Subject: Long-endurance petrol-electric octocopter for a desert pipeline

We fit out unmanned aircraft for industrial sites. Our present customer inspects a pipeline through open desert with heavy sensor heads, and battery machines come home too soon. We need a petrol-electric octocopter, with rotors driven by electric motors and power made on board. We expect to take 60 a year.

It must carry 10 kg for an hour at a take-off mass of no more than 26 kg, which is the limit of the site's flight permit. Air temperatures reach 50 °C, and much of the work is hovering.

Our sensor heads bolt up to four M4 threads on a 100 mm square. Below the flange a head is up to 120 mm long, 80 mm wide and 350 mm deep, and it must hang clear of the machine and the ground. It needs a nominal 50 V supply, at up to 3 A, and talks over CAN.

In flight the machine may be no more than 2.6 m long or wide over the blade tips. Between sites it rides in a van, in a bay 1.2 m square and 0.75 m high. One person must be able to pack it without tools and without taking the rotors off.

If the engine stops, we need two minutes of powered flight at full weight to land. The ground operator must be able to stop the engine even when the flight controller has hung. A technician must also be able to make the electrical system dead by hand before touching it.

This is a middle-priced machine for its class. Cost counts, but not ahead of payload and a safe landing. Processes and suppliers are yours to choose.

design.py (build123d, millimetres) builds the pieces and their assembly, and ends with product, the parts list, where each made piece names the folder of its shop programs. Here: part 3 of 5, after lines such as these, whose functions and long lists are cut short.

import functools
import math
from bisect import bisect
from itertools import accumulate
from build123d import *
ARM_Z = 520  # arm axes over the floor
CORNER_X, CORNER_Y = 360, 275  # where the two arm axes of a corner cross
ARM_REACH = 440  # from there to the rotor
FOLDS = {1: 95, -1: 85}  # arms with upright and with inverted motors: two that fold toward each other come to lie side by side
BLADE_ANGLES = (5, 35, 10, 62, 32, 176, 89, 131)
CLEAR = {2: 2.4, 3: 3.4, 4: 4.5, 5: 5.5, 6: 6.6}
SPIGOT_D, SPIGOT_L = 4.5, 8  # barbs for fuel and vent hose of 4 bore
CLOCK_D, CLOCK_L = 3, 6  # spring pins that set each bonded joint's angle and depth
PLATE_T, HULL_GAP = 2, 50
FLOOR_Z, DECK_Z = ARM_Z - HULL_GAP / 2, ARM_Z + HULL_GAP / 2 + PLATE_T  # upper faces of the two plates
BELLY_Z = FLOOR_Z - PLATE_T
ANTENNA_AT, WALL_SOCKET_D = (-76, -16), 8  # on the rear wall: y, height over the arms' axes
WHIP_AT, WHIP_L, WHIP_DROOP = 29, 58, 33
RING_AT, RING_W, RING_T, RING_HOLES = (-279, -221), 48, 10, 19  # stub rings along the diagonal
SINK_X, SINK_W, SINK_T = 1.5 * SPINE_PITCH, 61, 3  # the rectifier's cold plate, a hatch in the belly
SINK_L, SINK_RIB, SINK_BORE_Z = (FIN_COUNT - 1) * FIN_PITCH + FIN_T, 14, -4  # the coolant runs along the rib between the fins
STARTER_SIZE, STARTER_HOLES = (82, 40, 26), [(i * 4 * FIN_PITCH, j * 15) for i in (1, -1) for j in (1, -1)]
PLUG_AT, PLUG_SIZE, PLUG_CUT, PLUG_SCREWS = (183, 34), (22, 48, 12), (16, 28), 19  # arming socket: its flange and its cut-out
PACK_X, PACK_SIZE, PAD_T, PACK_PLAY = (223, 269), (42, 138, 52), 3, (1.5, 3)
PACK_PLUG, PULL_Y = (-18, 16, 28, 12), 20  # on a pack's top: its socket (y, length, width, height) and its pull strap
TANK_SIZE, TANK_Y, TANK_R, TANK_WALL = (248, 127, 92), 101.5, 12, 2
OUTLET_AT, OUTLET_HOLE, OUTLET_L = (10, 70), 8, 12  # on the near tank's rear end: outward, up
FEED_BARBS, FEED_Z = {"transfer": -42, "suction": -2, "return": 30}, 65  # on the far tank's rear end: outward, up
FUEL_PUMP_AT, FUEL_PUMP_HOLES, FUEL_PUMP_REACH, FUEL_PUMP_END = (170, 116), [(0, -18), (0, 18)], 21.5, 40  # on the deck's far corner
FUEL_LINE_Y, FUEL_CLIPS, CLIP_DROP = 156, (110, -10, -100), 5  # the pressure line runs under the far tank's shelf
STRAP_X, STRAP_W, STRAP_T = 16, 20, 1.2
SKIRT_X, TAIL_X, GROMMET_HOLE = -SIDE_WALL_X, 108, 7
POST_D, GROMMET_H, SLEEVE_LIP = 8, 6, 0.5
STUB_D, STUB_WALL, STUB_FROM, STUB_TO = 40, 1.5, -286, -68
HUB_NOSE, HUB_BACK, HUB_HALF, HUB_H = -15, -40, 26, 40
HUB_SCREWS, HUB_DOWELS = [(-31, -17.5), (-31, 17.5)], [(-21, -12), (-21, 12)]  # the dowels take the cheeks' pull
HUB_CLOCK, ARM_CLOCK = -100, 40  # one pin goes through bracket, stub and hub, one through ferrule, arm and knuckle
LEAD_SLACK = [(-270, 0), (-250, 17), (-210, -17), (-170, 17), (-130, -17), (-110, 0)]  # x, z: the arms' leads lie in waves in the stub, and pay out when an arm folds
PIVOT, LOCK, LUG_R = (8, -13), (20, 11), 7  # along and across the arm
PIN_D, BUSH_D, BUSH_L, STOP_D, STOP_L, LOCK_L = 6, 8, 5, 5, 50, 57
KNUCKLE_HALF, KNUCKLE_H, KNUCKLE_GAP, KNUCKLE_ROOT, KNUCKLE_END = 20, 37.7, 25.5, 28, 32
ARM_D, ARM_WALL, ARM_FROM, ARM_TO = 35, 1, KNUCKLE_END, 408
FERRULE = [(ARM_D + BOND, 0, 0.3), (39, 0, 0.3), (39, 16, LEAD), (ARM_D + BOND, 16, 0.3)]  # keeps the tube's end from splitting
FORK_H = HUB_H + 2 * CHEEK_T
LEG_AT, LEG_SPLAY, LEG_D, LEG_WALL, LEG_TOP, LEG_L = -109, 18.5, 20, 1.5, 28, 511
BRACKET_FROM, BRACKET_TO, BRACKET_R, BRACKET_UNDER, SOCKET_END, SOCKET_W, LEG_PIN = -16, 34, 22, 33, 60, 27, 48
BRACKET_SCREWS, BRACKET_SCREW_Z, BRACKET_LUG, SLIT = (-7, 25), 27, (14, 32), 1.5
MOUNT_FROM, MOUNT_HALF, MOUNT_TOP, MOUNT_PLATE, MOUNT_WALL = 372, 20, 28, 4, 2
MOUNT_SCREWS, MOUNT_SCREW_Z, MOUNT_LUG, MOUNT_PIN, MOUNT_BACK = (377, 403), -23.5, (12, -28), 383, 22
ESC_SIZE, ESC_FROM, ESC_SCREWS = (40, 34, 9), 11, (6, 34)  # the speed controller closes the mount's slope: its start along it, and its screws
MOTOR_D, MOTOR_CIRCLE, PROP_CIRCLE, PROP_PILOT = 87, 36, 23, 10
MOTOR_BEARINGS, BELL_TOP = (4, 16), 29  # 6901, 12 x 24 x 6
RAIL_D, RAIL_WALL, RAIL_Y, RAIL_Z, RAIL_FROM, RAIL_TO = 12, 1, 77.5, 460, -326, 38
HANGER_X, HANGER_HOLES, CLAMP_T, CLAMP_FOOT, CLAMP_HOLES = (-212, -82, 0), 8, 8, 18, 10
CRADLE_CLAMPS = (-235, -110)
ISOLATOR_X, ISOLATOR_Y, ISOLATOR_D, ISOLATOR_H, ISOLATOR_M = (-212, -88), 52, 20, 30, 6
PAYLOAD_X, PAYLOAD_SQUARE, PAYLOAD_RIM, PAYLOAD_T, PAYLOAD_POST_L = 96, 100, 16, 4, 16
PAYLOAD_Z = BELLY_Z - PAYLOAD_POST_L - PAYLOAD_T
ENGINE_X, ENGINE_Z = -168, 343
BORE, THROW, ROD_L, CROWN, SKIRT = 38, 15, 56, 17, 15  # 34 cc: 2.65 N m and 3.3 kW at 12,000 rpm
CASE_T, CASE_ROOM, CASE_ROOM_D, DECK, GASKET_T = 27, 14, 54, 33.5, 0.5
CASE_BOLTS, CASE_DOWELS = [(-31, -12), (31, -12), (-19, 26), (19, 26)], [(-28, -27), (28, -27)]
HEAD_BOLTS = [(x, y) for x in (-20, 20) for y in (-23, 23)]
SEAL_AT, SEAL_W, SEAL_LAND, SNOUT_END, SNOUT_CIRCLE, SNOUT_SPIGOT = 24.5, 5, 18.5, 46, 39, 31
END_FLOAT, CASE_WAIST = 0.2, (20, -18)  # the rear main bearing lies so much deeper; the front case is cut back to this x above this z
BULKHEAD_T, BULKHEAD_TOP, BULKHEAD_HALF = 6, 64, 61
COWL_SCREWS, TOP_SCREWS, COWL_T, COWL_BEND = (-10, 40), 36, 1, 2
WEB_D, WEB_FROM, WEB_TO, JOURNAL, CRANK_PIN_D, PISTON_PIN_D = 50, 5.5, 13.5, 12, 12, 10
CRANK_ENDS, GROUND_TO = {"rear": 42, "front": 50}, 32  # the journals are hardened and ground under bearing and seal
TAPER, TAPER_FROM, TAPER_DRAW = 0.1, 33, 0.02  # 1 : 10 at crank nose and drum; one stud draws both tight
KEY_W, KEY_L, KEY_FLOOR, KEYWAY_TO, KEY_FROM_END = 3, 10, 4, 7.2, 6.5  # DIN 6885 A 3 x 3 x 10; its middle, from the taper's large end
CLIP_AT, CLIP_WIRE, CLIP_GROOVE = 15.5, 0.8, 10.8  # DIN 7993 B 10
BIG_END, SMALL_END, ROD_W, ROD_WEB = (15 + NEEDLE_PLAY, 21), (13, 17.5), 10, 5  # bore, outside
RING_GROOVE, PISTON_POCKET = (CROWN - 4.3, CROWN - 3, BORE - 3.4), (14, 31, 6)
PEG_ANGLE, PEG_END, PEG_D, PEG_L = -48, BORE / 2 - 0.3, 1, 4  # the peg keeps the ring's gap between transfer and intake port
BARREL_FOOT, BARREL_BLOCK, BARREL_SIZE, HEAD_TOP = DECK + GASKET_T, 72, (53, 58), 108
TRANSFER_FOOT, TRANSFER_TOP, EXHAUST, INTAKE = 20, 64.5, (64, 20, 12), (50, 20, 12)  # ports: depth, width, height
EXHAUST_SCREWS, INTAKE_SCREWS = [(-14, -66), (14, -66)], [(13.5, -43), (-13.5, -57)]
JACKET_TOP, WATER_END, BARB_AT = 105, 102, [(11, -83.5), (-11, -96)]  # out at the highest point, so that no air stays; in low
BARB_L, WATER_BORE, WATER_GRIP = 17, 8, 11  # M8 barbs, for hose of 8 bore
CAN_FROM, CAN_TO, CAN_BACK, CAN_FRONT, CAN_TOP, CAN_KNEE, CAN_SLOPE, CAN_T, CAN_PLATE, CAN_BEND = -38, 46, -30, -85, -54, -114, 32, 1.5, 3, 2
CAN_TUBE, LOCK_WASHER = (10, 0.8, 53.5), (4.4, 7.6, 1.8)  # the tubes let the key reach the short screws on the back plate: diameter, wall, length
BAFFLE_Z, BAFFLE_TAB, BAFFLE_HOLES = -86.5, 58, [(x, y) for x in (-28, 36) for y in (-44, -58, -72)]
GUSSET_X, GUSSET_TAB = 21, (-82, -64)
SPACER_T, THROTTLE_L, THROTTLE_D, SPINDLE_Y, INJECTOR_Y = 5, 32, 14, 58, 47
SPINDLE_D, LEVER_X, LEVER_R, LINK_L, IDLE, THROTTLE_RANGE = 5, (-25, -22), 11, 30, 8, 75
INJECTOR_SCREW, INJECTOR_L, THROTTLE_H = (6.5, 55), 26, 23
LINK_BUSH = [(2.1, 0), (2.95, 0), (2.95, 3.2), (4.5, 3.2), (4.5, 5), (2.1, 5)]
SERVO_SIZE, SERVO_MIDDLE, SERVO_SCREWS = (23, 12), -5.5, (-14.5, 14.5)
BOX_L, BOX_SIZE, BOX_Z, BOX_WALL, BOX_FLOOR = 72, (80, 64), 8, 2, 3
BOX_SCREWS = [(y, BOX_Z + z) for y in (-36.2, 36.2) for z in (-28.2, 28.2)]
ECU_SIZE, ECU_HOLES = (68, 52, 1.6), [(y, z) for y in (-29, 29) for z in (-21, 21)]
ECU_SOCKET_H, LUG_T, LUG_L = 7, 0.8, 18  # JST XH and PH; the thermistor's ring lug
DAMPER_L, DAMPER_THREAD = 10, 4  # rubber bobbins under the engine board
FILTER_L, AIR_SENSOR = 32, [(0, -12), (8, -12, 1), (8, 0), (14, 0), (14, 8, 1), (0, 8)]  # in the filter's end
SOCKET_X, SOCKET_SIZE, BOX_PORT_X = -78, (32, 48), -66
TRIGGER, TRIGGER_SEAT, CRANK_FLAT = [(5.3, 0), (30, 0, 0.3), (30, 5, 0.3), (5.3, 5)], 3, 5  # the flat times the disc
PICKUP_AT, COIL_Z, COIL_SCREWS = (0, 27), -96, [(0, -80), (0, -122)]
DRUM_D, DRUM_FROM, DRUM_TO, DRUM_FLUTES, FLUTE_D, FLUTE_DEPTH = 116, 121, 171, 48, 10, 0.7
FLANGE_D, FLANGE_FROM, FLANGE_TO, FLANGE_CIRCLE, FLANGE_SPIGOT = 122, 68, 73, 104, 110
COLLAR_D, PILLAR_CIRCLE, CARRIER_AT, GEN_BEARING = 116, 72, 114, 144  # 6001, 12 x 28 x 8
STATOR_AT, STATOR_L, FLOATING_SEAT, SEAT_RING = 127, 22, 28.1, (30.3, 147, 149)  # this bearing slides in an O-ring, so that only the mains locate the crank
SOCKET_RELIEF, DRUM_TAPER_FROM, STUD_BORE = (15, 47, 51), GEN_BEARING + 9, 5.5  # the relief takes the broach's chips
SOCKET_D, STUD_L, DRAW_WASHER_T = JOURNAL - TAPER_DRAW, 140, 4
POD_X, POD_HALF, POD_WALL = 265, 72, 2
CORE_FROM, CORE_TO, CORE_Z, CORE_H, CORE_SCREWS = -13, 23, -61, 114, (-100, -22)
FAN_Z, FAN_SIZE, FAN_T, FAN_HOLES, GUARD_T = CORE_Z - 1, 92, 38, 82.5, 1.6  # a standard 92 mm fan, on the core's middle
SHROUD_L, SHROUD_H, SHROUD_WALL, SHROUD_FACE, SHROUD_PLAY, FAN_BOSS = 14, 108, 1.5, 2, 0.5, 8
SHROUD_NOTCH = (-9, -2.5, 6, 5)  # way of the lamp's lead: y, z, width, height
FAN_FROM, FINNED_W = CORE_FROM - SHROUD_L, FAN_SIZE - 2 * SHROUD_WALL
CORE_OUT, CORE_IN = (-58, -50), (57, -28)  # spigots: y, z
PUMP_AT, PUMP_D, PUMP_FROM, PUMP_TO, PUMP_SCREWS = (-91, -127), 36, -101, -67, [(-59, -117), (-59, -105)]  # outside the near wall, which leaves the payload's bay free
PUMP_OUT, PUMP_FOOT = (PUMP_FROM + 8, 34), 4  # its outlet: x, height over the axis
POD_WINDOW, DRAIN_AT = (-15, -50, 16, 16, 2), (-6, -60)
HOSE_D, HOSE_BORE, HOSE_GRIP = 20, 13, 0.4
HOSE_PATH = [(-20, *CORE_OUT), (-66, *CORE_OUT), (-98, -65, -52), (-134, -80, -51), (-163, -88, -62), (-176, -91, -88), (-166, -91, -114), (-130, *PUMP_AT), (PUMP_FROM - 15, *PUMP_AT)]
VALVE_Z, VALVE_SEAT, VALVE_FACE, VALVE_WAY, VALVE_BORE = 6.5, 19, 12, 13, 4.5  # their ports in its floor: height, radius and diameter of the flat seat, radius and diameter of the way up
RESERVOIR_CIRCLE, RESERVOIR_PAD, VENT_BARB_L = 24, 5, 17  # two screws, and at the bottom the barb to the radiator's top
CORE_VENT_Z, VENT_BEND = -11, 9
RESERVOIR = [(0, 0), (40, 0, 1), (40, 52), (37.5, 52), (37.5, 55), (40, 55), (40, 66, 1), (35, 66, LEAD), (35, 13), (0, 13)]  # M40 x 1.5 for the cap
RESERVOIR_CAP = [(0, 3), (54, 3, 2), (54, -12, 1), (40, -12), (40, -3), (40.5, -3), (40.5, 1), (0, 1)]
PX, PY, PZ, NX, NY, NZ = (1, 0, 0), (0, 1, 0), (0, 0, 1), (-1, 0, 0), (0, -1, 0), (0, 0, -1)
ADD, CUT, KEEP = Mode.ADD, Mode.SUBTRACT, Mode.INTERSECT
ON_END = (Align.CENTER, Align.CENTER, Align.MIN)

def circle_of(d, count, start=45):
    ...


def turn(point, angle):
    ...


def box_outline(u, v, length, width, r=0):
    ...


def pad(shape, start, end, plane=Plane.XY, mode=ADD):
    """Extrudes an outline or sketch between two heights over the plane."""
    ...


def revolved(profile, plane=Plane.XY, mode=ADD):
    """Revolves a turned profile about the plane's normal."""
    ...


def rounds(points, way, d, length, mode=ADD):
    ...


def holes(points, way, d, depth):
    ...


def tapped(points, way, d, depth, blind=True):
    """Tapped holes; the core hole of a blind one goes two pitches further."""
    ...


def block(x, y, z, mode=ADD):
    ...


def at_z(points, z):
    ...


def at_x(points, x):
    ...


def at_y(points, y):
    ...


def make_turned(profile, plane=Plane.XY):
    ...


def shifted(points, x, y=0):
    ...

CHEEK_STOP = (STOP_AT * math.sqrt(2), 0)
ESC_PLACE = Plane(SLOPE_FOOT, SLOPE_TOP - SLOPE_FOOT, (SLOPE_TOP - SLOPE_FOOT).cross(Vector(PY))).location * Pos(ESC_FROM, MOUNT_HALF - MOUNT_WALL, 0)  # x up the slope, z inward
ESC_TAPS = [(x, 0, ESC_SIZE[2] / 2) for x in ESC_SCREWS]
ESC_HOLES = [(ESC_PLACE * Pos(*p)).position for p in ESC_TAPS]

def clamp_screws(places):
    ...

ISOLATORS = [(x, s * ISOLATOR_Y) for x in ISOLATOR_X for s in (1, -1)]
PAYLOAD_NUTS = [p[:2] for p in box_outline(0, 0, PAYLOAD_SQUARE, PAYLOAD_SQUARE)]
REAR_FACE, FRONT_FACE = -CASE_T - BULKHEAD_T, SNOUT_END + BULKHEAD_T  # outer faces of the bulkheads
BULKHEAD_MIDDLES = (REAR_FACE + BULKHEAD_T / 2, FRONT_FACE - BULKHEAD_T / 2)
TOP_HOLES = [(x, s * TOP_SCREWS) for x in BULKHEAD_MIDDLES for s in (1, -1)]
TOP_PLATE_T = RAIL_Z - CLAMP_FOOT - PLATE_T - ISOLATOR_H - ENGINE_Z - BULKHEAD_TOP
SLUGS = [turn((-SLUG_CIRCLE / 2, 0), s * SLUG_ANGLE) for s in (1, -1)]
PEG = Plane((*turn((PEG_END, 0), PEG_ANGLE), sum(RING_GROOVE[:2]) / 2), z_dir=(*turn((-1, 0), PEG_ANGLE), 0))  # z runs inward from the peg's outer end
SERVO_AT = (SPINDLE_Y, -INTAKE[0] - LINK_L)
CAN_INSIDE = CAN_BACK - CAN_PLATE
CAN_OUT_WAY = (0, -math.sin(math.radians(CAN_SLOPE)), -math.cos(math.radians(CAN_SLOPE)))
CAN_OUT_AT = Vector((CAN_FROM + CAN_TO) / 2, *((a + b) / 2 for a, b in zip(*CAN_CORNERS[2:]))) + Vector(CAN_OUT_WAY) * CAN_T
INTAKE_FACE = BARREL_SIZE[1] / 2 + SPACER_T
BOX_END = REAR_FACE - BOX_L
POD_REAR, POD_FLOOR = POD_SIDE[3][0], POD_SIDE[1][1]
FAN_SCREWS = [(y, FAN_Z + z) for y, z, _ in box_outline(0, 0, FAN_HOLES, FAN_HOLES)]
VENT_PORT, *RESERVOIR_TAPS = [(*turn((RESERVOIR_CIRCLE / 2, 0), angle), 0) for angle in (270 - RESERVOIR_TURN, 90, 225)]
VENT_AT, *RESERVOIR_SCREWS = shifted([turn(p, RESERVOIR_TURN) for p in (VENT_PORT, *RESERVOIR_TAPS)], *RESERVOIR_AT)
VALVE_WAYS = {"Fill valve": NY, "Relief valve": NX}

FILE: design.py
def make_fan_shroud():
    """Spreads the fan's air over the whole core; its flange keeps the hot air from coming back round the core."""
    w, gap = SHROUD_WALL, POD_WALL + SHROUD_PLAY
    with BuildPart() as piece:
        pad(box_outline(0, FAN_Z, 2 * (POD_HALF - gap), -POD_FLOOR - gap - SHROUD_PLAY, 2), CORE_FROM - w, CORE_FROM, Plane.YZ)
        pad(box_outline(0, FAN_Z, FAN_SIZE, SHROUD_H, 4), FAN_FROM, CORE_FROM, Plane.YZ)
        pad(box_outline(0, FAN_Z, FINNED_W, SHROUD_H - 2 * w, 4 - w), FAN_FROM + SHROUD_FACE, CORE_FROM, Plane.YZ, CUT)
        rounds(at_x(FAN_SCREWS, FAN_FROM), PX, FAN_BOSS, SHROUD_L)
        holes(at_x(FAN_SCREWS, FAN_FROM), PX, CLEAR[3], SHROUD_L)
        holes([(FAN_FROM, 0, FAN_Z)], PX, FINNED_W - 1, SHROUD_FACE)
        for spigot, d in ((CORE_OUT, HOSE_BORE), (CORE_IN, WATER_BORE)):
            holes(at_x([spigot], CORE_FROM), NX, d + 2, w)
        pad(box_outline(*SHROUD_NOTCH), CORE_FROM - w, CORE_FROM, Plane.YZ, CUT)
    return piece.part


def make_reservoir():
    with BuildPart() as piece:
        revolved(RESERVOIR)
        tapped(RESERVOIR_TAPS, PZ, 4, 8)
        tapped([VENT_PORT], PZ, 5, RESERVOIR[-1][1], blind=False)
        for way in map(Vector, VALVE_WAYS.values()):
            seat = way * VALVE_SEAT + Vector(0, 0, VALVE_Z)
            holes([seat], way, VALVE_FACE, 2)
            tapped([seat], -way, 6, 7)
            holes([way * VALVE_WAY + Vector(0, 0, VALVE_Z)], PZ, VALVE_BORE, RESERVOIR[-1][1])
    return piece.part


def make_reservoir_cap():
    return make_turned(RESERVOIR_CAP)


# ---------------------------------------------------------------- Bought parts
HEADS = {"Cap": {2: (3.8, 2, 1.5), 3: (5.5, 3, 2.5), 4: (7, 4, 3), 5: (8.5, 5, 4), 6: (10, 6, 5)}, "Button": {3: (5.7, 1.65, 2), 4: (7.6, 2.2, 2.5), 5: (9.5, 2.75, 3), 6: (10.5, 3.3, 4)}}


def make_screw(kind, d, length):
    head, high, key = HEADS[kind][d]
    crown = [(head, high, 0.1 * d)] if kind == "Cap" else [(head, 0.15 * high), (0.9 * head, 0.4 * high), (0.45 * head, high)]
    with BuildPart() as piece:
        revolved([(0, -length), (d, -length, 0.12 * d), (d, 0), (head, 0), *crown, (0, high)])
        with BuildSketch(Plane.XY.offset(high)):
            RegularPolygon(key / 2, 6, major_radius=False)
        extrude(amount=-0.55 * high, mode=CUT)
    return piece.part


def make_ring(bore, d, width):
    return make_turned([(bore, 0), (d, 0), (d, width), (bore, width)])


def make_hexagon(across, high, bore):
    with BuildPart() as piece:
        with BuildSketch():
            RegularPolygon(across / 2, 6, major_radius=False)
            Circle(bore / 2, mode=CUT)
        extrude(amount=high)
    return piece.part


def make_dowel(d, length):
    return make_turned([(0, 0), (d, 0, 0.1 * d), (d, length, 0.1 * d), (0, length)])


def make_o_ring(bore, cord):
    with BuildPart() as piece:
        Torus((bore + cord) / 2, cord / 2)
    return piece.part


def make_grommet():
    return make_turned([(4.1, 0), (8.4, 0, 0.7), (8.4, 2), (GROMMET_HOLE + 0.7, 2), (GROMMET_HOLE + 0.7, 4), (11, 4), (11, GROMMET_H, 0.8), (4.1, GROMMET_H)])


def make_edge_strip(port):
    """Lines a port, so that the laminate's edge can't chafe the leads."""
    length, width = port[2:]
    with BuildPart() as piece:
        for grow, start, end, mode in ((2.5, PLATE_T, PLATE_T + 1, ADD), (0.15, 0, PLATE_T, ADD), (0.6, -1, 0, ADD), (-1, -1, PLATE_T + 1, CUT)):
            pad(box_outline(0, 0, length + 2 * grow, width + 2 * grow, 4 + grow), start, end, mode=mode)
    return piece.part


def make_barb(d, thread_l, across, spigot, length, bore=0):
    """Stands on z = 0 with its thread below."""
    with BuildPart() as piece:
        with BuildSketch():
            RegularPolygon(across / 2, 6, major_radius=False)
        extrude(amount=4)
        revolved([(0, -thread_l), (d, -thread_l, 0.6), (d, 2), (spigot, 2), (spigot, length, 0.5), (0, length)])
        if bore:
            holes([(0, 0, -thread_l)], PZ, bore, thread_l + length)
    return piece.part


def make_hose_end(spigot, d, length):
    """The part of a hose that lies on its spigot, with the ear clamp round it; the rest is one of the cables."""
    with BuildPart() as piece:
        revolved([(spigot - HOSE_GRIP, -length), (d, -length), (d, 1 - length), (d + 1, 1 - length), (d + 1, -2), (d, -2), (d, 0), (spigot - HOSE_GRIP, 0)])
        block((-1.5, 1.5), (d / 2, d / 2 + 2), (1 - length, -2))
    return piece.part


def make_piston_ring():
    with BuildPart() as piece:
        add(make_ring(RING_GROOVE[2] + 0.3, BORE - 0.04, 1.2))
        block((0, BORE), (-PEG_D / 2 - 0.1, PEG_D / 2 + 0.1), (0, 1.2), CUT)
    return piece.part


def make_pin_clip():
    with BuildPart() as piece:
        Torus((CLIP_GROOVE - CLIP_WIRE) / 2, CLIP_WIRE / 2)
        block((0, CLIP_GROOVE), (-2, 2), (-1, 1), CUT)
    return piece.part


def make_injector():
    """Its nose carries an O-ring; one screw through its ear holds it against the fuel's pressure."""
    ear = (INJECTOR_SCREW[0], INJECTOR_SCREW[1] - INJECTOR_Y)
    with BuildPart() as piece:
        revolved([(0, 4), (6, 4, 0.5), (6, 0), (12, 0), (12, -16), (SPIGOT_D, -16), (SPIGOT_D, -INJECTOR_L), (0, -INJECTOR_L)])
        with BuildSketch(Plane.XY.offset(-2)):
            SlotCenterPoint((ear[0] / 2, ear[1] / 2), ear, 6.5)
        extrude(amount=2)
        holes([(*ear, 0)], NZ, CLEAR[3], 2)
    return piece.part

def make_fan_guard():
    with BuildPart() as piece:
        with BuildSketch():
            for r in (44, 36, 28, 20, 12):
                Circle(r)
                Circle(r - GUARD_T, mode=CUT)
            with PolarLocations(33.5, 4, 45):
                Rectangle(45, GUARD_T)
            with GridLocations(FAN_HOLES, FAN_HOLES, 2, 2):
                Circle(3.8)
                Circle(CLEAR[3] / 2, mode=CUT)
        extrude(amount=GUARD_T)
    return piece.part


def make_e_clip():
    with BuildPart() as piece:
        revolved([(5, 0), (11, 0), (11, 0.7), (5, 0.7)])
        pad([(0, -2.05), (2, -2.05), (6, -3.6), (6, 3.6), (2, 2.05), (0, 2.05)], 0, 0.7, mode=CUT)
    return piece.part


def make_key():
    with BuildPart() as piece:
        with BuildSketch():
            SlotOverall(KEY_L, KEY_W)
        extrude(amount=KEY_W)
    return piece.part


def make_unit(size, threads=(), d=3, r=3):
    """A cased unit that stands on z = 0, with tapped holes in its foot."""
    with BuildPart() as piece:
        pad(box_outline(0, 0, *size[:2], r), 0, size[2])
        if threads:
            holes(at_z(threads, 0), PZ, d, 7)
    return piece.part


def make_strap():
    _, width, high = TANK_SIZE
    under = -PAD_T - PLATE_T
    with BuildPart() as piece:
        for grow, mode in ((STRAP_T, ADD), (0, CUT)):
            y, z0, z1 = width / 2 + grow, under - grow, high + grow
            pad([(-y, z0, grow), (y, z0, grow), (y, z1, TANK_R + grow), (-y, z1, TANK_R + grow)], -STRAP_W / 2, STRAP_W / 2, Plane.YZ, mode)
        block((-13, 13), (-40, -14), (high + STRAP_T / 2, high + 4))  # cam buckle
    return piece.part


def make_antenna():
    with BuildPart() as piece:
        revolved([(0, -PLATE_T - 3), (WALL_SOCKET_D, -PLATE_T - 3), (WALL_SOCKET_D, 0), (14, 0), (14, WHIP_AT), (0, WHIP_AT)], Plane.YZ)
        with Locations((WHIP_AT, 0, 0)):
            Sphere(8)
        ahead, down = turn((1, 0), -WHIP_DROOP)
        revolved([(0, 0), (13, 0), (13, WHIP_L, 2), (0, WHIP_L)], Plane((WHIP_AT, 0, 0), z_dir=(ahead, 0, down)))
    return piece.part


PUMP_SPIGOTS = {line: (-FUEL_PUMP_REACH, TANK_Y + FEED_BARBS[line] - FUEL_PUMP_AT[1], FLOOR_Z + PAD_T + FEED_Z - DECK_Z) for line in ("suction", "return")}


def make_fuel_pump():
    """Suction and return face the tank; the pressure line leaves outboard."""
    high = PUMP_SPIGOTS["suction"][2]
    with BuildPart() as piece:
        block((-8, 8), (-23, 23), (0, 10))
        rounds([(0, -30, high)], PY, 26, 60)
        rounds([(0, 0, high)], PY, SPIGOT_D, FUEL_PUMP_END)
        rounds(PUMP_SPIGOTS.values(), PX, SPIGOT_D, FUEL_PUMP_REACH)
        holes(at_z(FUEL_PUMP_HOLES, 0), PZ, 3, 7)
    return piece.part


def make_fuel_barb():
    return make_turned([(3, -TANK_WALL), (OUTLET_HOLE, -TANK_WALL), (OUTLET_HOLE, 0), (14, 0), (14, 3), (SPIGOT_D, 3), (SPIGOT_D, OUTLET_L), (3, OUTLET_L)])


def make_filler_cap():
    return make_turned([(30, 4), (38, 4), (38, 17, 3), (0, 17), (0, 13), (30, 13)])


def make_line_clip():
    with BuildPart() as piece:
        block((-9, 9), (-8, 8), (-1.5, 0))
        pad(box_outline(0, -CLIP_DROP, 8, 2 * CLIP_DROP - 2, 2), -4, 4, Plane.YZ)
        holes([(-4, 0, -CLIP_DROP)], PX, 5.2, 8)
    return piece.part


def make_speed_controller():
    """In a ribbed case; the arm's leads plug into its inner end, the motor's into its open face."""
    length, width, high = ESC_SIZE
    with BuildPart() as piece:
        block((0, length), (-width, 0), (0, high))
        with Locations((length / 2, -width / 2, 0)), GridLocations(0, 3.4, 1, 7):
            Box(length, 2, 2, align=ON_END, mode=CUT)
        block((11, 27), (-width / 2 - 4, -width / 2 + 4), (-3, 2))
        block((0, 9), (-width / 2 - 8, -width / 2 + 8), (high, high + 5))
        holes(ESC_TAPS, NY, 3, 6)
    return piece.part


def make_reserve_pack():
    y, *size = PACK_PLUG
    with BuildPart() as piece:
        pad(box_outline(0, 0, *PACK_SIZE[:2], 4), 0, PACK_SIZE[2])
        pad(box_outline(0, y, *size[:2], 2), PACK_SIZE[2], PACK_SIZE[2] + size[2])
    return piece.part


def make_pull_strap():
    """Goes round a pack, and stands up in a loop for a finger."""
    width, _, high = PACK_SIZE
    with BuildPart() as piece:
        for grow, mode in ((0.5, ADD), (0, CUT)):
            half = [(width / 2 + grow, -grow), (width / 2 + grow, high + grow), (9 + grow, high + grow), (9 + grow, high + 16 + grow, 8 + grow)]
            pad(half + [(-u, *rest) for u, *rest in half[::-1]], -PULL_Y - 10, -PULL_Y + 10, Plane.XZ, mode)
    return piece.part


def make_arming_socket():
    """Two 8 mm contacts, and two pilot pins that part first."""
    with BuildPart() as piece:
        pad(box_outline(0, 0, *PLUG_SIZE[:2], 3), 0, 6)
        pad(box_outline(0, 0, *PLUG_CUT, 4), -14, PLUG_SIZE[2])
        holes([(0, s * 7, PLUG_SIZE[2]) for s in (1, -1)], NZ, 8, 18)
        holes([(0, s * PLUG_SCREWS, 0) for s in (1, -1)], PZ, 3, 6)
    return piece.part


def make_arming_plug():
    with BuildPart() as piece:
        pad(box_outline(0, 0, *PLUG_CUT, 4), 0, 10)
        pad(box_outline(0, 14, 24, 14, 4), -2, 2, Plane.YZ)
        holes([(-2, 0, 15)], PX, 8, 4)
        rounds([(0, s * 7, 0) for s in (1, -1)], NZ, 8, 16)
    return piece.part


def make_air_filter():
    return make_turned([(18, 0), (23, 0), (23, 8), (31, 8), (31, FILTER_L, 3), (AIR_SENSOR[1][0] - 0.4, FILTER_L), (AIR_SENSOR[1][0] - 0.4, 26), (18, 26)])


def make_board_damper():
    return make_turned([(0, DAMPER_THREAD), (3, DAMPER_THREAD), (3, 0), (8, 0), (8, DAMPER_L), (3, DAMPER_L), (3, DAMPER_L - DAMPER_THREAD), (0, DAMPER_L - DAMPER_THREAD)])


def make_servo_case():
    length, width = SERVO_SIZE
    with BuildPart() as piece:
        pad(box_outline(SERVO_MIDDLE, 0, length, width, 2.2), REAR_FACE - 19, LEVER_X[0] - 1, Plane.YZ)
        pad(box_outline(SERVO_MIDDLE, 0, length + 11, width, 1), REAR_FACE - 2, REAR_FACE, Plane.YZ)
        holes([(REAR_FACE, SERVO_MIDDLE + t, 0) for t in SERVO_SCREWS], NX, CLEAR[2], 2)
        holes([(LEVER_X[0], 0, 0)], NX, 4.1, 6)
    return piece.part


def make_servo_output():
    """Its 4 mm spline takes the horn."""
    return make_turned([(0, LEVER_X[0] - 5.9), (4.03, LEVER_X[0] - 5.9), (4.03, LEVER_X[1], 0.3), (0, LEVER_X[1])], Plane.YZ)


def make_thermistor():
    """A ring lug under a head bolt."""
    with BuildPart() as piece:
        rounds([(0, 0, 0)], PZ, 9.5, LUG_T)
        block((-2, 2), (0, LUG_L), (0, LUG_T))
        block((-2, 2), (8, LUG_L), (0, 4))
        holes([(0, 0, 0)], PZ, 5.3, LUG_T)
    return piece.part


def make_coil():
    with BuildPart() as piece:
        pad(box_outline(0, COIL_Z, 44, 72, 5), REAR_FACE - 30, REAR_FACE, Plane.YZ)
        holes(at_x(COIL_SCREWS, REAR_FACE), NX, CLEAR[3], 30)
    return piece.part


def make_pickup():
    with BuildPart() as piece:
        block((-9, 0), (-6, 6), (-11, 5))
        holes([(0, 0, 0)], NX, CLEAR[3], 9)
    return piece.part


def make_spark_plug():
    with BuildPart() as piece:
        revolved([(0, -12.7), (10, -12.7, 0.6), (10, 0), (15, 0), (15, 6), (10, 6), (10, 38), (6, 40), (6, 48), (0, 48)])
        with BuildSketch(Plane.XY.offset(6)):
            RegularPolygon(8, 6, major_radius=False)
        extrude(amount=6)
    return piece.part


def make_service_socket():
    with BuildPart() as piece:
        pad(box_outline(0, 0, *SOCKET_SIZE, 3), 0, 3)
        pad(box_outline(0, 0, SOCKET_SIZE[0] - 6, SOCKET_SIZE[1] - 12, 3.5), -6, 0)
    return piece.part


def make_radiator():
    half, z = POD_HALF - POD_WALL, CORE_Z - 1
    with BuildPart() as piece:
        block((CORE_FROM, CORE_TO), (-half, half), (z - CORE_H / 2, z + CORE_H / 2))
        with Locations(Plane.YZ.offset(CORE_FROM) * Pos(0, z)), GridLocations(0, 5.5, 1, 19):
            Box(FINNED_W, 3.6, CORE_TO - CORE_FROM, align=ON_END, mode=CUT)
        rounds(at_x(FAN_SCREWS, CORE_FROM), PX, FAN_BOSS, 11)
        rounds(at_x([CORE_OUT], CORE_FROM), NX, HOSE_BORE, 20)
        rounds(at_x([CORE_IN], CORE_FROM), NX, WATER_BORE, 16)
        rounds([(CORE_TO, VENT_AT[0], CORE_VENT_Z)], PX, SPIGOT_D, SPIGOT_L + 2)
        holes([(*DRAIN_AT, z - CORE_H / 2)], PZ, 6, 7)
        holes(at_x(FAN_SCREWS, CORE_FROM), PX, 3, 9)
        for side in (1, -1):
            holes([(5, side * half, z) for z in CORE_SCREWS], (0, -side, 0), 4, 8)
    return piece.part


def make_fan_frame():
    with BuildPart() as piece:
        pad(box_outline(0, 0, FAN_SIZE, FAN_SIZE, 4), 0, FAN_T)
        holes([(0, 0, 0)], PZ, FAN_SIZE - 3, FAN_T)
        holes(at_z(shifted(FAN_SCREWS, 0, -FAN_Z), 0), PZ, CLEAR[3], FAN_T)
        rounds([(0, 0, 0)], PZ, 34, 4)
        rounds([(0, 0, 0)], PZ, 24, 26)
        for angle in (0, 90):
            Box(FAN_SIZE - 1, 3, 3, rotation=(0, 0, angle), align=ON_END)
    return piece.part


def make_fan_rotor():
    with BuildPart() as piece:
        revolved([(24.2, 5), (34, 5), (34, FAN_T - 2, 2), (0, FAN_T - 2), (0, 26.1), (24.2, 26.1)])
        with Locations((0, 0, 20)), PolarLocations(28, 7):
            Box(27, 1.2, 26, rotation=(35, 0, 0))
    return piece.part


def make_coolant_pump():
    y, z = PUMP_AT
    with BuildPart() as piece:
        rounds([(PUMP_FROM, y, z)], PX, PUMP_D, PUMP_TO - PUMP_FROM)
        block((PUMP_TO - 12, PUMP_SCREWS[0][0] + 6), (-POD_HALF - PUMP_FOOT, -POD_HALF), (z - 2, PUMP_SCREWS[1][1] + 6))
        rounds([(PUMP_FROM, y, z)], NX, HOSE_BORE, 32)
        rounds([(PUMP_OUT[0], y, z)], PZ, WATER_BORE, PUMP_OUT[1])
        holes(at_y(PUMP_SCREWS, -POD_HALF), NY, CLEAR[3], PUMP_FOOT)
    return piece.part


def make_vent_hose():
    """From the radiator's highest point to the vessel's lowest."""
    start, end = (CORE_TO + 2, CORE_VENT_Z), (POD_REAR - VENT_BARB_L + SPIGOT_L, VENT_AT[1])
    middle = (start[0] + end[0]) / 2
    with BuildPart() as piece:
        with BuildLine() as path:
            FilletPolyline(*at_y([start, (middle, start[1]), (middle, end[1]), end], VENT_AT[0]), radius=VENT_BEND)
        with BuildSketch(Plane((start[0], VENT_AT[0], start[1]), z_dir=PX)):
            Circle(3.5)
            Circle((SPIGOT_D - HOSE_GRIP) / 2, mode=CUT)
        sweep(path=path.line)
    return piece.part


def make_suction_hose():
    with BuildPart() as piece:
        with BuildLine() as path:
            first, last = Vector(HOSE_PATH[0]), Vector(HOSE_PATH[-1])
            Line(first, HOSE_PATH[1])
            Spline(*HOSE_PATH[1:-1], tangents=(NX, PX))
            Line(HOSE_PATH[-2], last)
        with BuildSketch(Plane(first, z_dir=NX)):
            Circle(HOSE_D / 2)
            Circle((HOSE_BORE - HOSE_GRIP) / 2, mode=CUT)
        sweep(path=path.line)
    return piece.part


# ---------------------------------------------------------------- Where each copy goes, and in what order
PLACES, BODIES, JOINS, JOINTS, STOPS, DRIVES, CABLES, SCREWS, ARM_WAYS = {}, {"frame": []}, [], [], [], [], [], {}, []
HERE = Location()


def facing(point, way, x=None):
    return Plane(origin=point, x_dir=x, z_dir=way).location


def plain(vector):
    return [round(v, 4) for v in Vector(vector)]


class Bench:
    """An assembly or a group that is built aside; places and ways are given in its own frame."""

    def __init__(self, frame=HERE, body="frame", steps=None):
        self.frame, self.body, self.steps = frame, body, [] if steps is None else steps

    def at(self, where, body=None):
        """The same steps, seen from another frame."""
        return Bench(self.frame * where, body or self.body, self.steps)

    def point(self, point):
        return plain((self.frame * Pos(*Vector(point))).position)

    def way(self, way):
        return plain((self.frame * Pos(*Vector(way))).position - self.frame.position)

    def copy(self, piece, where=HERE, body=None):
        PLACES.setdefault(piece, []).append(self.frame * where)
        name = f"{piece}-{len(PLACES[piece])}"
        BODIES.setdefault(body or self.body, []).append(name)
        return name

    def step(self, names, way=None, travel=30, **more):
        if "path" in more:
            more["path"] = [self.way(move) for move in more["path"]]
        self.steps.append({"put": names, **({"from": self.way(way), "travel": travel} if way else {}), **more})

    def put(self, piece, where=HERE, way=None, travel=30, join=None, body=None, **more):
        names = [self.copy(piece, w, body) for w in (where if isinstance(where, list) else [where])]
        self.step(names, way, travel, **more)
        JOINS.extend([name, *join] for name in names if join)
        return names if isinstance(where, list) else names[0]

    def fit(self, name, group, way, travel=30, **more):
        self.steps.append({"group": name, "steps": group.steps})
        self.step(["@" + name], way, travel, **more)

    def screws(self, kind, d, length, points, out, sunk=0):
        piece = f"{kind} screw M{d}x{length}"
        SCREWS[piece] = (kind, d, length)
        return self.put(piece, [facing(p, out) for p in points], out, length + sunk + 2)

    def bearing(self, size, where, way, housing, turns):
        outer, inner = self.copy(f"Bearing {size} outer", where), self.copy(f"Bearing {size} inner", where, turns)
        self.step([outer, inner], way, 30)
        JOINS.append([outer, housing, "press"])
        return inner

    def hose_end(self, piece, tip, way, spigot, ear=PZ):
        self.put(piece, facing(tip, way, Vector(ear).cross(Vector(way)).normalized()), way, WATER_GRIP + 1, (spigot, "press"))

    def clock(self, x, outside, piece):
        """A spring pin from the -y side, where the tube is neither pulled nor pressed by the rotors' lift."""
        self.put("Spring pin", facing((x, -outside, 0), PY), NY, CLOCK_L + 2, (piece, "press"))

    def joint(self, name, kind, on, moves, at, axis, **more):
        JOINTS.append({"name": name, "type": kind, "on": on, "moves": moves, "at": self.point(at), "axis": self.way(axis), **more})


def route(corners, radius, body="frame"):
    """Straight runs between corners, with round bends."""
    points = [Vector(p) for p in corners]
    out = [(points[0], (points[1] - points[0]).normalized())]
    for a, b, c in zip(points, points[1:], points[2:]):
        before, after = (b - a).normalized(), (c - b).normalized()
        cut = radius * math.tan(math.radians(before.get_angle(after)) / 2)
        out += [(b - before * cut, before), (b + after * cut, after)]
    out.append((points[-1], (points[-1] - points[-2]).normalized()))
    return [[body, plain(p), plain(way)] for k, (p, way) in enumerate(out) if k == 0 or (p - out[k - 1][0]).length > 1]


def cable(d, finish, corners, body="frame", onward=()):
    """onward: a body beyond a joint, and the corners on it."""
    CABLES.append({"d": d, "finish": finish, "through": route(corners, 3.2 * d, body) + (route(onward[1], 3.2 * d, onward[0]) if onward else [])})


def build_motor(mount, n, rotor, phase):
    motor = Bench(mount.frame * Pos(ARM_REACH, 0, MOUNT_TOP), mount.body)
    base = motor.put("Motor base")
    stator = motor.put("Motor stator", HERE, PZ, 20, (base, "glue"))
    upper = motor.bearing(6901, Pos(0, 0, MOTOR_BEARINGS[1]), PZ, base, rotor)
    turning = Bench(motor.frame * Rot(0, 0, phase), rotor)
    bell = turning.put("Motor bell")
    shaft = turning.put("Motor shaft", HERE, PZ, 30, (bell, "press"))
    magnets = turning.put("Motor magnet ring", HERE, NZ, 25, (bell, "glue"))
    motor.fit(f"bell {n}", turning, PZ, 35)  # a tube through the empty lower seat backs the upper bearing's inner ring
    # The lower bearing is pressed on both rings at once, with the base screwed to the fixture and the shaft's nose backed.
    lower = motor.bearing(6901, Pos(0, 0, MOTOR_BEARINGS[0]), NZ, base, rotor)
    JOINS.extend([inner, shaft, "press"] for inner in (upper, lower))
    under = motor.at(HERE, rotor)
    under.put("Thrust washer", Pos(0, 0, MOTOR_BEARINGS[0] - 2), NZ, 10)
    under.screws("Button", 5, 10, [(0, 0, MOTOR_BEARINGS[0] - 2)], NZ)
    mount.fit(f"motor {n}", motor, PZ, 20)
    mount.screws("Cap", 4, 10, at_z(shifted(circle_of(MOTOR_CIRCLE, 4), ARM_REACH), MOUNT_TOP - MOUNT_PLATE), NZ)
    return [stator, magnets]


def build_arm(hull, corner, n, side, cheek, hub, stop):
    """side 1: the motor stands on the arm; -1: the same arm turned over."""
    body, rotor, level = f"arm {n}", f"rotor {n}", corner.at(Rot(0, 0, -side * 45))
    arm = Bench(level.frame * Rot(90 - side * 90, 0, 0), body)
    knuckle = arm.put("Knuckle")
    for s in (1, -1):
        arm.put("Flanged bush", facing((*PIVOT, s * KNUCKLE_H / 2), (0, 0, s)), (0, 0, s), 12, (knuckle, "press"))
    tube = arm.put("Arm tube", facing((ARM_FROM, 0, 0), PX, PY), PX, 55, (knuckle, "glue"))
    arm.clock(ARM_CLOCK, FERRULE[1][0] / 2, arm.put("Ferrule", facing((ARM_FROM, 0, 0), PX, PY), PX, ARM_TO, (tube, "glue")))
    JOINS.append([arm.put("Motor mount", HERE, PX, 45), tube, "clamp"])
    arm.screws("Cap", 4, 6, [(MOUNT_PIN, 0, MOUNT_BACK)], PZ)
    arm.screws("Cap", 3, 12, [(x, -MOUNT_LUG[0] / 2, MOUNT_SCREW_Z) for x in MOUNT_SCREWS], NY)
    phase = side * (BLADE_ANGLES[n - 1] - math.degrees(math.atan2(*level.way(PX)[1::-1])))
    drive = build_motor(arm, n, rotor, phase)
    arm.put("Speed controller", ESC_PLACE, -Plane(ESC_PLACE).z_dir, 25)
    arm.screws("Button", 3, 6, [p + Vector(0, MOUNT_WALL, 0) for p in ESC_HOLES], PY)
    level.fit(body, arm, PX, 60)
    pivot, lock = ((p[0], side * p[1], FORK_H / 2) for p in (PIVOT, LOCK))
    level.put("Hinge pin", Pos(*pivot), PZ, 55)
    level.put("E-clip", Pos(*pivot[:2], -FORK_H / 2 - 0.85) * Rot(0, 0, 180), PX, 12)
    pin = level.put("Lock pin", Pos(*lock), PZ, LOCK_L + 4, body=f"lock pin {n}")
    level.joint(f"lock {n}", "slide", "frame", f"lock pin {n}", lock, PZ, range=[0, LOCK_L + 2], comes_out=True)
    # The blades lie along the arm while it folds, and those of the same level that it swings toward stand across theirs.
    toward = (n - 1 - 2 * side) % 8 + 1
    feathered = {rotor: round((90 - phase) % 180 - 90), f"rotor {toward}": round((180 - phase - side * (BLADE_ANGLES[toward - 1] - BLADE_ANGLES[n - 1] + 90)) % 180 - 90)}
    level.joint(f"fold {n}", "hinge", "frame", body, pivot, (0, 0, -side), range=[0, FOLDS[side]], after={f"lock {n}": LOCK_L + 2, **feathered}, holds_by=[pin, knuckle])
    STOPS.extend([{"joint": f"fold {n}", "at": 0, "between": [knuckle, stop]}, {"joint": f"fold {n}", "at": FOLDS[side], "between": [knuckle, hub]}])
    arm.joint(rotor, "hinge", body, rotor, (ARM_REACH, 0, MOUNT_TOP), PZ)
    DRIVES.append({"joint": rotor, "by": drive, "rated": 1.6, "peak": 2.8, "speed": 25200, "brake": False})
    # The propeller goes on last, blowing downward either way up; its phase leads loop round outboard.
    top = Bench(arm.frame * Pos(ARM_REACH, 0, MOUNT_TOP + BELL_TOP) * Rot(0, 0, phase), rotor, hull.steps)
    controller, middle = arm.at(ESC_PLACE), -ESC_SIZE[1] / 2
    loop = [(ARM_REACH + 2, 0, -12), (ARM_REACH + 62, 0, -12), (ARM_REACH + 62, 0, 32), (ARM_REACH + 32, 0, 32)]
    cable(6, "black rubber", [controller.point((19, middle, -3)), *map(arm.point, loop)], body)
    through = [corner.point((x, -side * 4, z)) for x, z in ((STUB_FROM - 24, 0), *LEAD_SLACK, (HUB_NOSE - 4, 0))]
    ARM_WAYS.append((body, through, [arm.point((KNUCKLE_END + 2, 0, 0)), arm.point((ARM_TO - 24, 0, 0)), controller.point((0, middle, ESC_SIZE[2] + 2.5))]))
    return top, side


def build_corner(hull, k, i, j, angle):
    stub = Bench(Pos(i * CORNER_X, j * CORNER_Y, ARM_Z) * Rot(0, 0, angle))
    tube = stub.put("Stub tube", facing((STUB_FROM, 0, 0), PX, PY))
    bracket = stub.put("Leg bracket", Pos(LEG_AT, 0, 0), PX, 70, (tube, "clamp"))
    hub = stub.put("Fork hub", HERE, PX, 50, (tube, "glue"))
    stub.clock(HUB_CLOCK, BRACKET_R, bracket)
    stub.screws("Cap", 4, 14, [(LEG_AT + x, -BRACKET_LUG[0] / 2, BRACKET_SCREW_Z) for x in BRACKET_SCREWS], NY)
    for s in RING_AT[::-1]:
        stub.clock(s, RING_W / 2, stub.put("Stub ring", Pos(s, 0, 0), NX, 80, (tube, "glue")))
    cheeks = []
    for side in (-1, 1):
        stub.put("Cheek dowel", [facing(p, (0, 0, -side)) for p in at_z(HUB_DOWELS, side * FORK_H / 2)], (0, 0, side), 8, (hub, "press"))
        cheeks.append(stub.put("Fork cheek", Pos(0, 0, HUB_H / 2 if side > 0 else -FORK_H / 2), (0, 0, side), 10))
        stub.screws("Cap" if side > 0 else "Button", 5, 12, at_z(HUB_SCREWS, side * FORK_H / 2), (0, 0, side))
    stop = stub.put("Stop pin", Pos(*CHEEK_STOP, -STOP_L / 2), PZ, 55, (cheeks[0], "press"))
    JOINS.append([stop, cheeks[1], "press"])
    hull.fit(f"stub {k}", stub, PZ, 60)
    return cheeks[1], hub, stop


def build_rails():
    rails = Bench()
    under = RAIL_Z - CLAMP_FOOT - PLATE_T
    rails.put("Cradle", Pos(0, 0, under))
    rails.put("Isolator", [Pos(x, y, under - ISOLATOR_H) for x, y in ISOLATORS], NZ, 10)
    rails.screws("Button", 6, 8, at_z(ISOLATORS, under + PLATE_T), PZ)
    for s in (-1, 1):
        side = Bench(Pos(0, s * RAIL_Y, RAIL_Z))
        rail = side.put("Rail", facing((RAIL_FROM, 0, 0), PX))
        for x in sorted(HANGER_X + CRADLE_CLAMPS):
            side.put("Rail hanger" if x in HANGER_X else "Rail clamp", Pos(x, 0, 0) * Rot(0, 0, 90 - s * 90), PX, RAIL_TO - x + 10, (rail, "glue" if x in HANGER_X else "clamp"))
        rails.fit(f"rail {(s + 3) // 2}", side, PZ, 20)
    rails.screws("Button", 3, 8, at_z([p for p in clamp_screws(CRADLE_CLAMPS) if abs(p[1]) < RAIL_Y], under), NZ)
    rails.screws("Button", 3, 30, at_z([p for p in clamp_screws(CRADLE_CLAMPS) if abs(p[1]) > RAIL_Y], under), NZ)
    return rails


def build_sink():
    sink = Bench(Pos(SINK_X, 0, BELLY_Z - SINK_T))
    sink.put("Heat sink")
    sink.put("Starter rectifier", Pos(0, 0, SINK_T), PZ, 10)
    sink.screws("Button", 3, 8, at_z(STARTER_HOLES, 0), NZ)
    for side in (1, -1):
        barb = sink.put("Hose barb", facing((side * SINK_L / 2, 0, SINK_BORE_Z), (side, 0, 0), PY), (side, 0, 0), 12)
        sink.hose_end("Coolant hose end", (side * (SINK_L / 2 + BARB_L), 0, SINK_BORE_Z), (side, 0, 0), barb, PY)
    return sink


def build_payload_plate():
    mount = Bench(Pos(PAYLOAD_X, 0, PAYLOAD_Z + PAYLOAD_T))
    plate = mount.put("Payload plate", Rot(180, 0, 0))
    mount.put("Press nut", [Pos(*p) for p in at_z(PAYLOAD_NUTS, 0)], PZ, 6, (plate, "press"))
    return mount


ENGINE = Pos(ENGINE_X, 0, ENGINE_Z)
ALONG_X = facing((0, 0, 0), PX, PY)  # local z along the crank, local x along y
PIN_DROP = math.sqrt(ROD_L**2 - THROW**2)


def build_crank_train(engine):
    crank = Bench(ENGINE, "crank")
    front = crank.put("Front crank")
    crank.put("Balance slug", [Pos(WEB_FROM, y, z) * ALONG_X for y, z in SLUGS], NX, 10, (front, "press"))
    pin = crank.put("Crank pin", Pos(0, THROW, 0) * ALONG_X, NX, 15, (front, "press"))
    along_rod = facing((0, THROW, 0), PX, (0, -THROW, -PIN_DROP))
    crank.put("Big end cage", along_rod * Pos(0, 0, -ROD_W / 2), NX, 25, body="rod")
    crank.put("Connecting rod", along_rod, NX, 25, body="rod")
    web = Bench(ENGINE * Rot(0, 180, 0), "crank")
    rear = web.put("Rear crank")
    web.put("Balance slug", [Pos(WEB_FROM, y, z) * ALONG_X for y, z in SLUGS], NX, 10, (rear, "press"))
    crank.fit("rear web", web, NX, 15)
    JOINS.append([rear, pin, "press"])
    front_case = engine.put("Front case")
    JOINS.append([engine.bearing(6001, Pos(CASE_ROOM, 0, 0) * ALONG_X, NX, front_case, "crank"), front, "press"])
    engine.put("Case dowel", [Pos(-6, y, z) * ALONG_X for y, z in CASE_DOWELS], NX, 15, (front_case, "press"))
    # While the journals are pressed in, tubes through the empty seal seats bear on the mains' inner rings, and a wedge stands between the webs.
    engine.fit("crank", crank, NX, 55)
    half = Bench(ENGINE * Rot(0, 0, 180))
    rear_case = half.put("Rear case")
    JOINS.append([half.bearing(6001, Pos(CASE_ROOM + END_FLOAT, 0, 0) * ALONG_X, NX, rear_case, "crank"), rear, "press"])
    engine.fit("rear case", half, NX, 50)
    seal = facing((SEAL_AT + SEAL_W, 0, 0), NX)  # its open side and lip face the crankcase; it goes on oiled, over a sleeve that covers key seat or flat
    engine.put("Shaft seal", seal, PX, 30, (front_case, "press"))
    engine.put("Shaft seal", Rot(0, 0, 180) * seal, NX, 30, (rear_case, "press"))
    engine.put("Base gasket", Pos(0, 0, -BARREL_FOOT), NZ, 40)
    engine.put("Small end cage", Pos(-6.5, 0, -PIN_DROP) * ALONG_X, NX, 20, body="rod")
    low = Pos(0, 0, -PIN_DROP) * Rot(180, 0, 0)
    piston = engine.put("Piston", low, NZ, 30, body="piston")
    engine.at(low * PEG.location).put("Ring peg", HERE, NZ, 6, (piston, "press"), "piston")
    engine.put("Piston ring", low * Pos(0, 0, RING_GROOVE[0] + 0.05) * Rot(0, 0, PEG_ANGLE), body="piston", in_place="opened")
    engine.put("Piston pin", Pos(0, 0, -PIN_DROP) * ALONG_X, PX, 40, body="piston")
    engine.put("Pin clip", [facing((s * CLIP_AT, 0, -PIN_DROP), PX, PZ) for s in (1, -1)], body="piston", in_place="opened")
    engine.joint("crank", "hinge", "frame", "crank", (0, 0, 0), PX)
    engine.joint("big end", "hinge", "crank", "rod", (0, THROW, 0), PX)
    engine.joint("piston", "slide", "frame", "piston", (0, 0, -PIN_DROP), NZ, range=[round(ROD_L - THROW - PIN_DROP, 2), round(ROD_L + THROW - PIN_DROP, 2)])


def build_generator(engine):
    engine.put("Key", Pos(TAPER_FROM + KEY_FROM_END, 0, KEY_FLOOR), join=("Front crank-1", "press"), body="crank", path=[(0, 0, 3), (25, 0, 0)])
    engine.put("Front bulkhead", HERE, PX, 15)
    engine.screws("Button", 4, 14, at_x(circle_of(SNOUT_CIRCLE, 4), FRONT_FACE), PX)
    unit = Bench(ENGINE * ALONG_X)
    carrier = unit.put("Stator carrier")
    unit.put("Pillar", [Pos(x, y, FLANGE_TO) for x, y in circle_of(PILLAR_CIRCLE, 4, 0)], NZ, 10)
    unit.put("Generator flange", HERE, NZ, 15)
    unit.screws("Cap", 4, 55, at_z(circle_of(PILLAR_CIRCLE, 4, 0), FLANGE_FROM - 2), NZ)
    ring = unit.put("Seat O-ring", Pos(0, 0, sum(SEAT_RING[1:]) / 2), in_place="opened")
    inner = unit.bearing(6001, Pos(0, 0, GEN_BEARING), PZ, ring, "crank")
    flat = Bench(ENGINE, "crank", unit.steps)
    shaft = flat.put("Generator shaft", HERE, NX, 125, ("Front crank-1", "press"))
    JOINS.append([inner, shaft, "press"])
    engine.fit("generator", unit, PX, 25)
    along = engine.at(ALONG_X)
    along.screws("Cap", 4, 16, at_z(circle_of(FLANGE_CIRCLE, 4), FLANGE_TO), PZ)
    stator = along.put("Generator stator", HERE, PZ, 60, (carrier, "glue"))
    engine.put("Key", Pos(DRUM_TAPER_FROM + KEY_FROM_END, 0, KEY_FLOOR), PZ, 10, (shaft, "press"), "crank")
    turning = Bench(ENGINE * ALONG_X, "crank")
    drum = turning.put("Generator drum", Rot(0, 0, 90))
    magnets = turning.put("Generator magnet ring", HERE, NZ, 35, (drum, "glue"))
    engine.fit("drum", turning, PX, 65)
    JOINS.append([drum, shaft, "press"])
    stud = along.at(HERE, "crank")  # class 10.9, drawn to 10 kN: each taper then holds 39 N m, against firing peaks of 25
    stud.put("Draw stud", Pos(0, 0, DRUM_TO + 10), PZ, STUD_L)
    stud.put("Draw washer", Pos(0, 0, DRUM_TO - 2), PZ, 14)
    stud.put("Draw nut", Pos(0, 0, DRUM_TO - 2 + DRAW_WASHER_T), PZ, 10)
    DRIVES.append({"joint": "crank", "by": [stator, magnets], "rated": 2.65, "peak": 3.8, "speed": 72000, "brake": False})  # the generator as starter; in flight the piston drives and it is the load

def build_throttle(engine):
    z, lever = -INTAKE[0], Rot(-THROTTLE_RANGE / 2, 0, 0)
    body = Bench(ENGINE)
    housing = body.put("Throttle body")
    turning = body.at(Pos(0, SPINDLE_Y, z), "throttle")
    blade = turning.at(Rot(IDLE - 90, 0, 0))
    spindle = blade.put("Throttle spindle", HERE, NX, 25)
    turning.put("Butterfly", Rot(IDLE - 90, 0, 0) * Pos(0, 0, -0.4), PY, 25)
    blade.screws("Cap", 2, 3, [(0, 0, 0.4)], PZ)
    arm = turning.put("Throttle lever", lever * Pos(LEVER_X[0], 0, 0) * ALONG_X, NX, 8, (spindle, "solder"))
    injector = body.put("Injector", Pos(0, INJECTOR_Y, z - THROTTLE_H / 2), NZ, 10)
    body.screws("Cap", 3, 6, [(*INJECTOR_SCREW, z - THROTTLE_H / 2 - 2)], NZ)
    body.hose_end("Fuel hose end", (0, INJECTOR_Y, z - THROTTLE_H / 2 - INJECTOR_L), NZ, injector, NY)
    engine.put("Intake spacer", facing((0, INTAKE_FACE, 0), NY, PX), PY, 20)
    engine.fit("throttle body", body, PY, 30)
    engine.screws("Cap", 4, 16, at_y(INTAKE_SCREWS, INTAKE_FACE + 5), PY)
    servo = engine.at(Pos(0, *SERVO_AT))
    case, output = servo.copy("Servo case"), servo.copy("Servo output", lever, "servo horn")
    engine.step([case, output], NX, 20)
    servo.put("Servo horn", lever * Pos(LEVER_X[0], 0, 0) * ALONG_X, PX, 4, (output, "press"), "servo horn")
    servo.screws("Cap", 2, 8, [(REAR_FACE - 2, SERVO_MIDDLE + t, 0) for t in SERVO_SCREWS], NX)
    y, drop = turn((LEVER_R, 0), -THROTTLE_RANGE / 2)
    eyes = [(LEVER_X[0], SPINDLE_Y + y, height + drop) for height in (SERVO_AT[1], z)]
    engine.put("Throttle link", facing((LEVER_X[1] + 0.1, *eyes[0][1:]), PX, PZ), PY, 20, body="link")
    engine.put("Link pin", facing(eyes[1], PX), PX, 8, (arm, "press"), "throttle")
    horn = engine.at(facing((LEVER_X[1], *eyes[0][1:]), PX), "servo horn")
    horn.put("Link bush", HERE, PZ, 6)
    horn.screws("Cap", 2, 8, [(0, 0, LINK_BUSH[-1][1])], PZ)
    neck = engine.at(facing((0, INTAKE_FACE + THROTTLE_L, z), PY))
    neck.put("Air sensor", Pos(0, 0, FILTER_L), PZ, 15, (neck.put("Air filter", HERE, PZ, 15, (housing, "clamp")), "press"))
    engine.joint("throttle servo", "hinge", "frame", "servo horn", (0, *SERVO_AT), PX, range=[0, THROTTLE_RANGE])
    engine.joint("link", "hinge", "servo horn", "link", eyes[0], PX)
    engine.joint("throttle", "hinge", "frame", "throttle", (0, SPINDLE_Y, z), PX)
    DRIVES.append({"joint": "throttle servo", "by": [case, output], "rated": 0.2, "peak": 0.5, "speed": 500, "brake": False})
    return engine.point(eyes[1])


def build_engine():
    engine = Bench(ENGINE)
    build_crank_train(engine)
    engine.put("Rear bulkhead", HERE, NX, 20)
    engine.put("Control box", HERE, NX, 20)
    engine.screws("Cap", 5, 50, at_x(CASE_BOLTS, REAR_FACE - BOX_FLOOR), NX)
    engine.put("Lead grommet", facing((BOX_PORT_X, BOX_SIZE[0] / 2, BOX_Z), PY), PY, 10, ("Control box-1", "press"))
    end = -CRANK_ENDS["rear"] - TRIGGER_SEAT
    engine.put("Trigger disc", facing((end, 0, 0), PX, PY), NX, 70, body="crank")
    engine.at(HERE, "crank").screws("Button", 5, 10, [(end, 0, 0)], NX)
    engine.put("Pickup", Pos(REAR_FACE - BOX_FLOOR, *PICKUP_AT), NX, 75)
    engine.screws("Cap", 3, 16, [(REAR_FACE - BOX_FLOOR - 9, *PICKUP_AT)], NX)
    engine.put("Service socket", facing((SOCKET_X, -BOX_SIZE[0] / 2, BOX_Z), NY, PX), NY, 12, ("Control box-1", "glue"))
    lid = Bench(ENGINE * Pos(BOX_END - 2, 0, 0) * ALONG_X)
    lid.put("Control lid")
    spots = shifted(ECU_HOLES, 0, BOX_Z)
    lid.put("Board damper", [Pos(*p) for p in at_z(spots, 2)], PZ, 10)
    lid.screws("Button", 3, 5, at_z(spots, 0), NZ)
    lid.put("Engine board", Pos(0, BOX_Z, 2 + DAMPER_L), PZ, 10)
    lid.screws("Button", 3, 5, at_z(spots, 2 + DAMPER_L + ECU_SIZE[2]), PZ)
    engine.fit("control lid", lid, NX, 30)
    engine.screws("Button", 3, 8, at_x(BOX_SCREWS, BOX_END - 2), NX)
    engine.put("Cylinder", HERE, NZ, 100)
    engine.put("Jacket O-ring", Pos(0, 0, -75), in_place="opened")
    engine.put("Boss O-ring", Pos(0, 0, -104.5), in_place="opened")
    engine.put("Water jacket", HERE, NZ, 65)
    engine.put("Thermistor", facing((*HEAD_BOLTS[1], -JACKET_TOP), NZ, NX), NZ, 10)
    engine.screws("Cap", 5, 80, [(*bolt, -JACKET_TOP - (LUG_T if bolt == HEAD_BOLTS[1] else 0)) for bolt in HEAD_BOLTS], NZ)
    for x, z in BARB_AT:
        barb = engine.put("Hose barb", facing((x, BARREL_SIZE[1] / 2, z), PY), PY, 12)
        engine.hose_end("Coolant hose end", (x, BARREL_SIZE[1] / 2 + BARB_L, z), PY, barb, (x, 0, 0))
    plug = engine.put("Spark plug", facing((0, 0, -HEAD_TOP), NZ), NZ, 20)
    engine.put("Plug cap", facing((0, 0, -HEAD_TOP), NZ), NZ, 45, (plug, "press"))
    throttle_eye = build_throttle(engine)
    engine.put("Ignition coil", HERE, NX, 20)
    engine.screws("Cap", 3, 35, at_x(COIL_SCREWS, REAR_FACE - 30), NX)
    can = Bench(ENGINE)
    back = can.put("Silencer back", facing((0, CAN_BACK, 0), NY, PX))
    tubes = can.put("Silencer tube", [facing(p, NY) for p in at_y(EXHAUST_SCREWS, CAN_INSIDE)], NY, 10, (back, "weld"))
    baffle = can.put("Silencer baffle", Pos(0, 0, BAFFLE_Z - CAN_T / 2), NY, 10, (back, "weld"))
    gusset = can.put("Silencer gusset", Pos(GUSSET_X, 0, 0) * ALONG_X, NY, 30, (baffle, "weld"))
    shell = can.put("Silencer shell", HERE, NY, 60, (back, "weld"))
    JOINS.extend([inside, shell, "weld"] for inside in (*tubes, baffle, gusset))
    can.put("Silencer outlet", facing(CAN_OUT_AT, CAN_OUT_WAY), CAN_OUT_WAY, 30, (shell, "weld"))
    for x, way in ((CAN_FROM - CAN_T, NX), (CAN_TO, PX)):
        JOINS.append([can.put("Silencer end", Pos(x, 0, 0) * ALONG_X, way, 10, (shell, "weld")), back, "weld"])
    engine.put("Exhaust gasket", facing((0, -BARREL_SIZE[1] / 2, 0), NY, PX), NY, 20)
    engine.fit("silencer", can, NY, 30)
    engine.put("Lock washer", [facing(p, NY) for p in at_y(EXHAUST_SCREWS, CAN_INSIDE)], NY, CAN_TUBE[2] + 2)
    engine.screws("Cap", 4, 14, at_y(EXHAUST_SCREWS, CAN_INSIDE - LOCK_WASHER[2]), NY, CAN_TUBE[2])
    build_generator(engine)
    for piece, side in (("Near cowl", -1), ("Far cowl", 1)):
        engine.put(piece, Pos((REAR_FACE + FRONT_FACE) / 2, 0, 0) * Rot(0, 0, 90 - side * 90), (0, side, 0), 40)
        engine.screws("Button", 3, 6, [(x, side * (BULKHEAD_HALF + COWL_T), z) for x in BULKHEAD_MIDDLES for z in COWL_SCREWS], (0, side, 0))
    engine.put("Top plate", Pos(0, 0, BULKHEAD_TOP), PZ, 10)
    engine.screws("Cap", 3, 10, at_z(TOP_HOLES, BULKHEAD_TOP + TOP_PLATE_T), PZ)
    return engine, throttle_eye
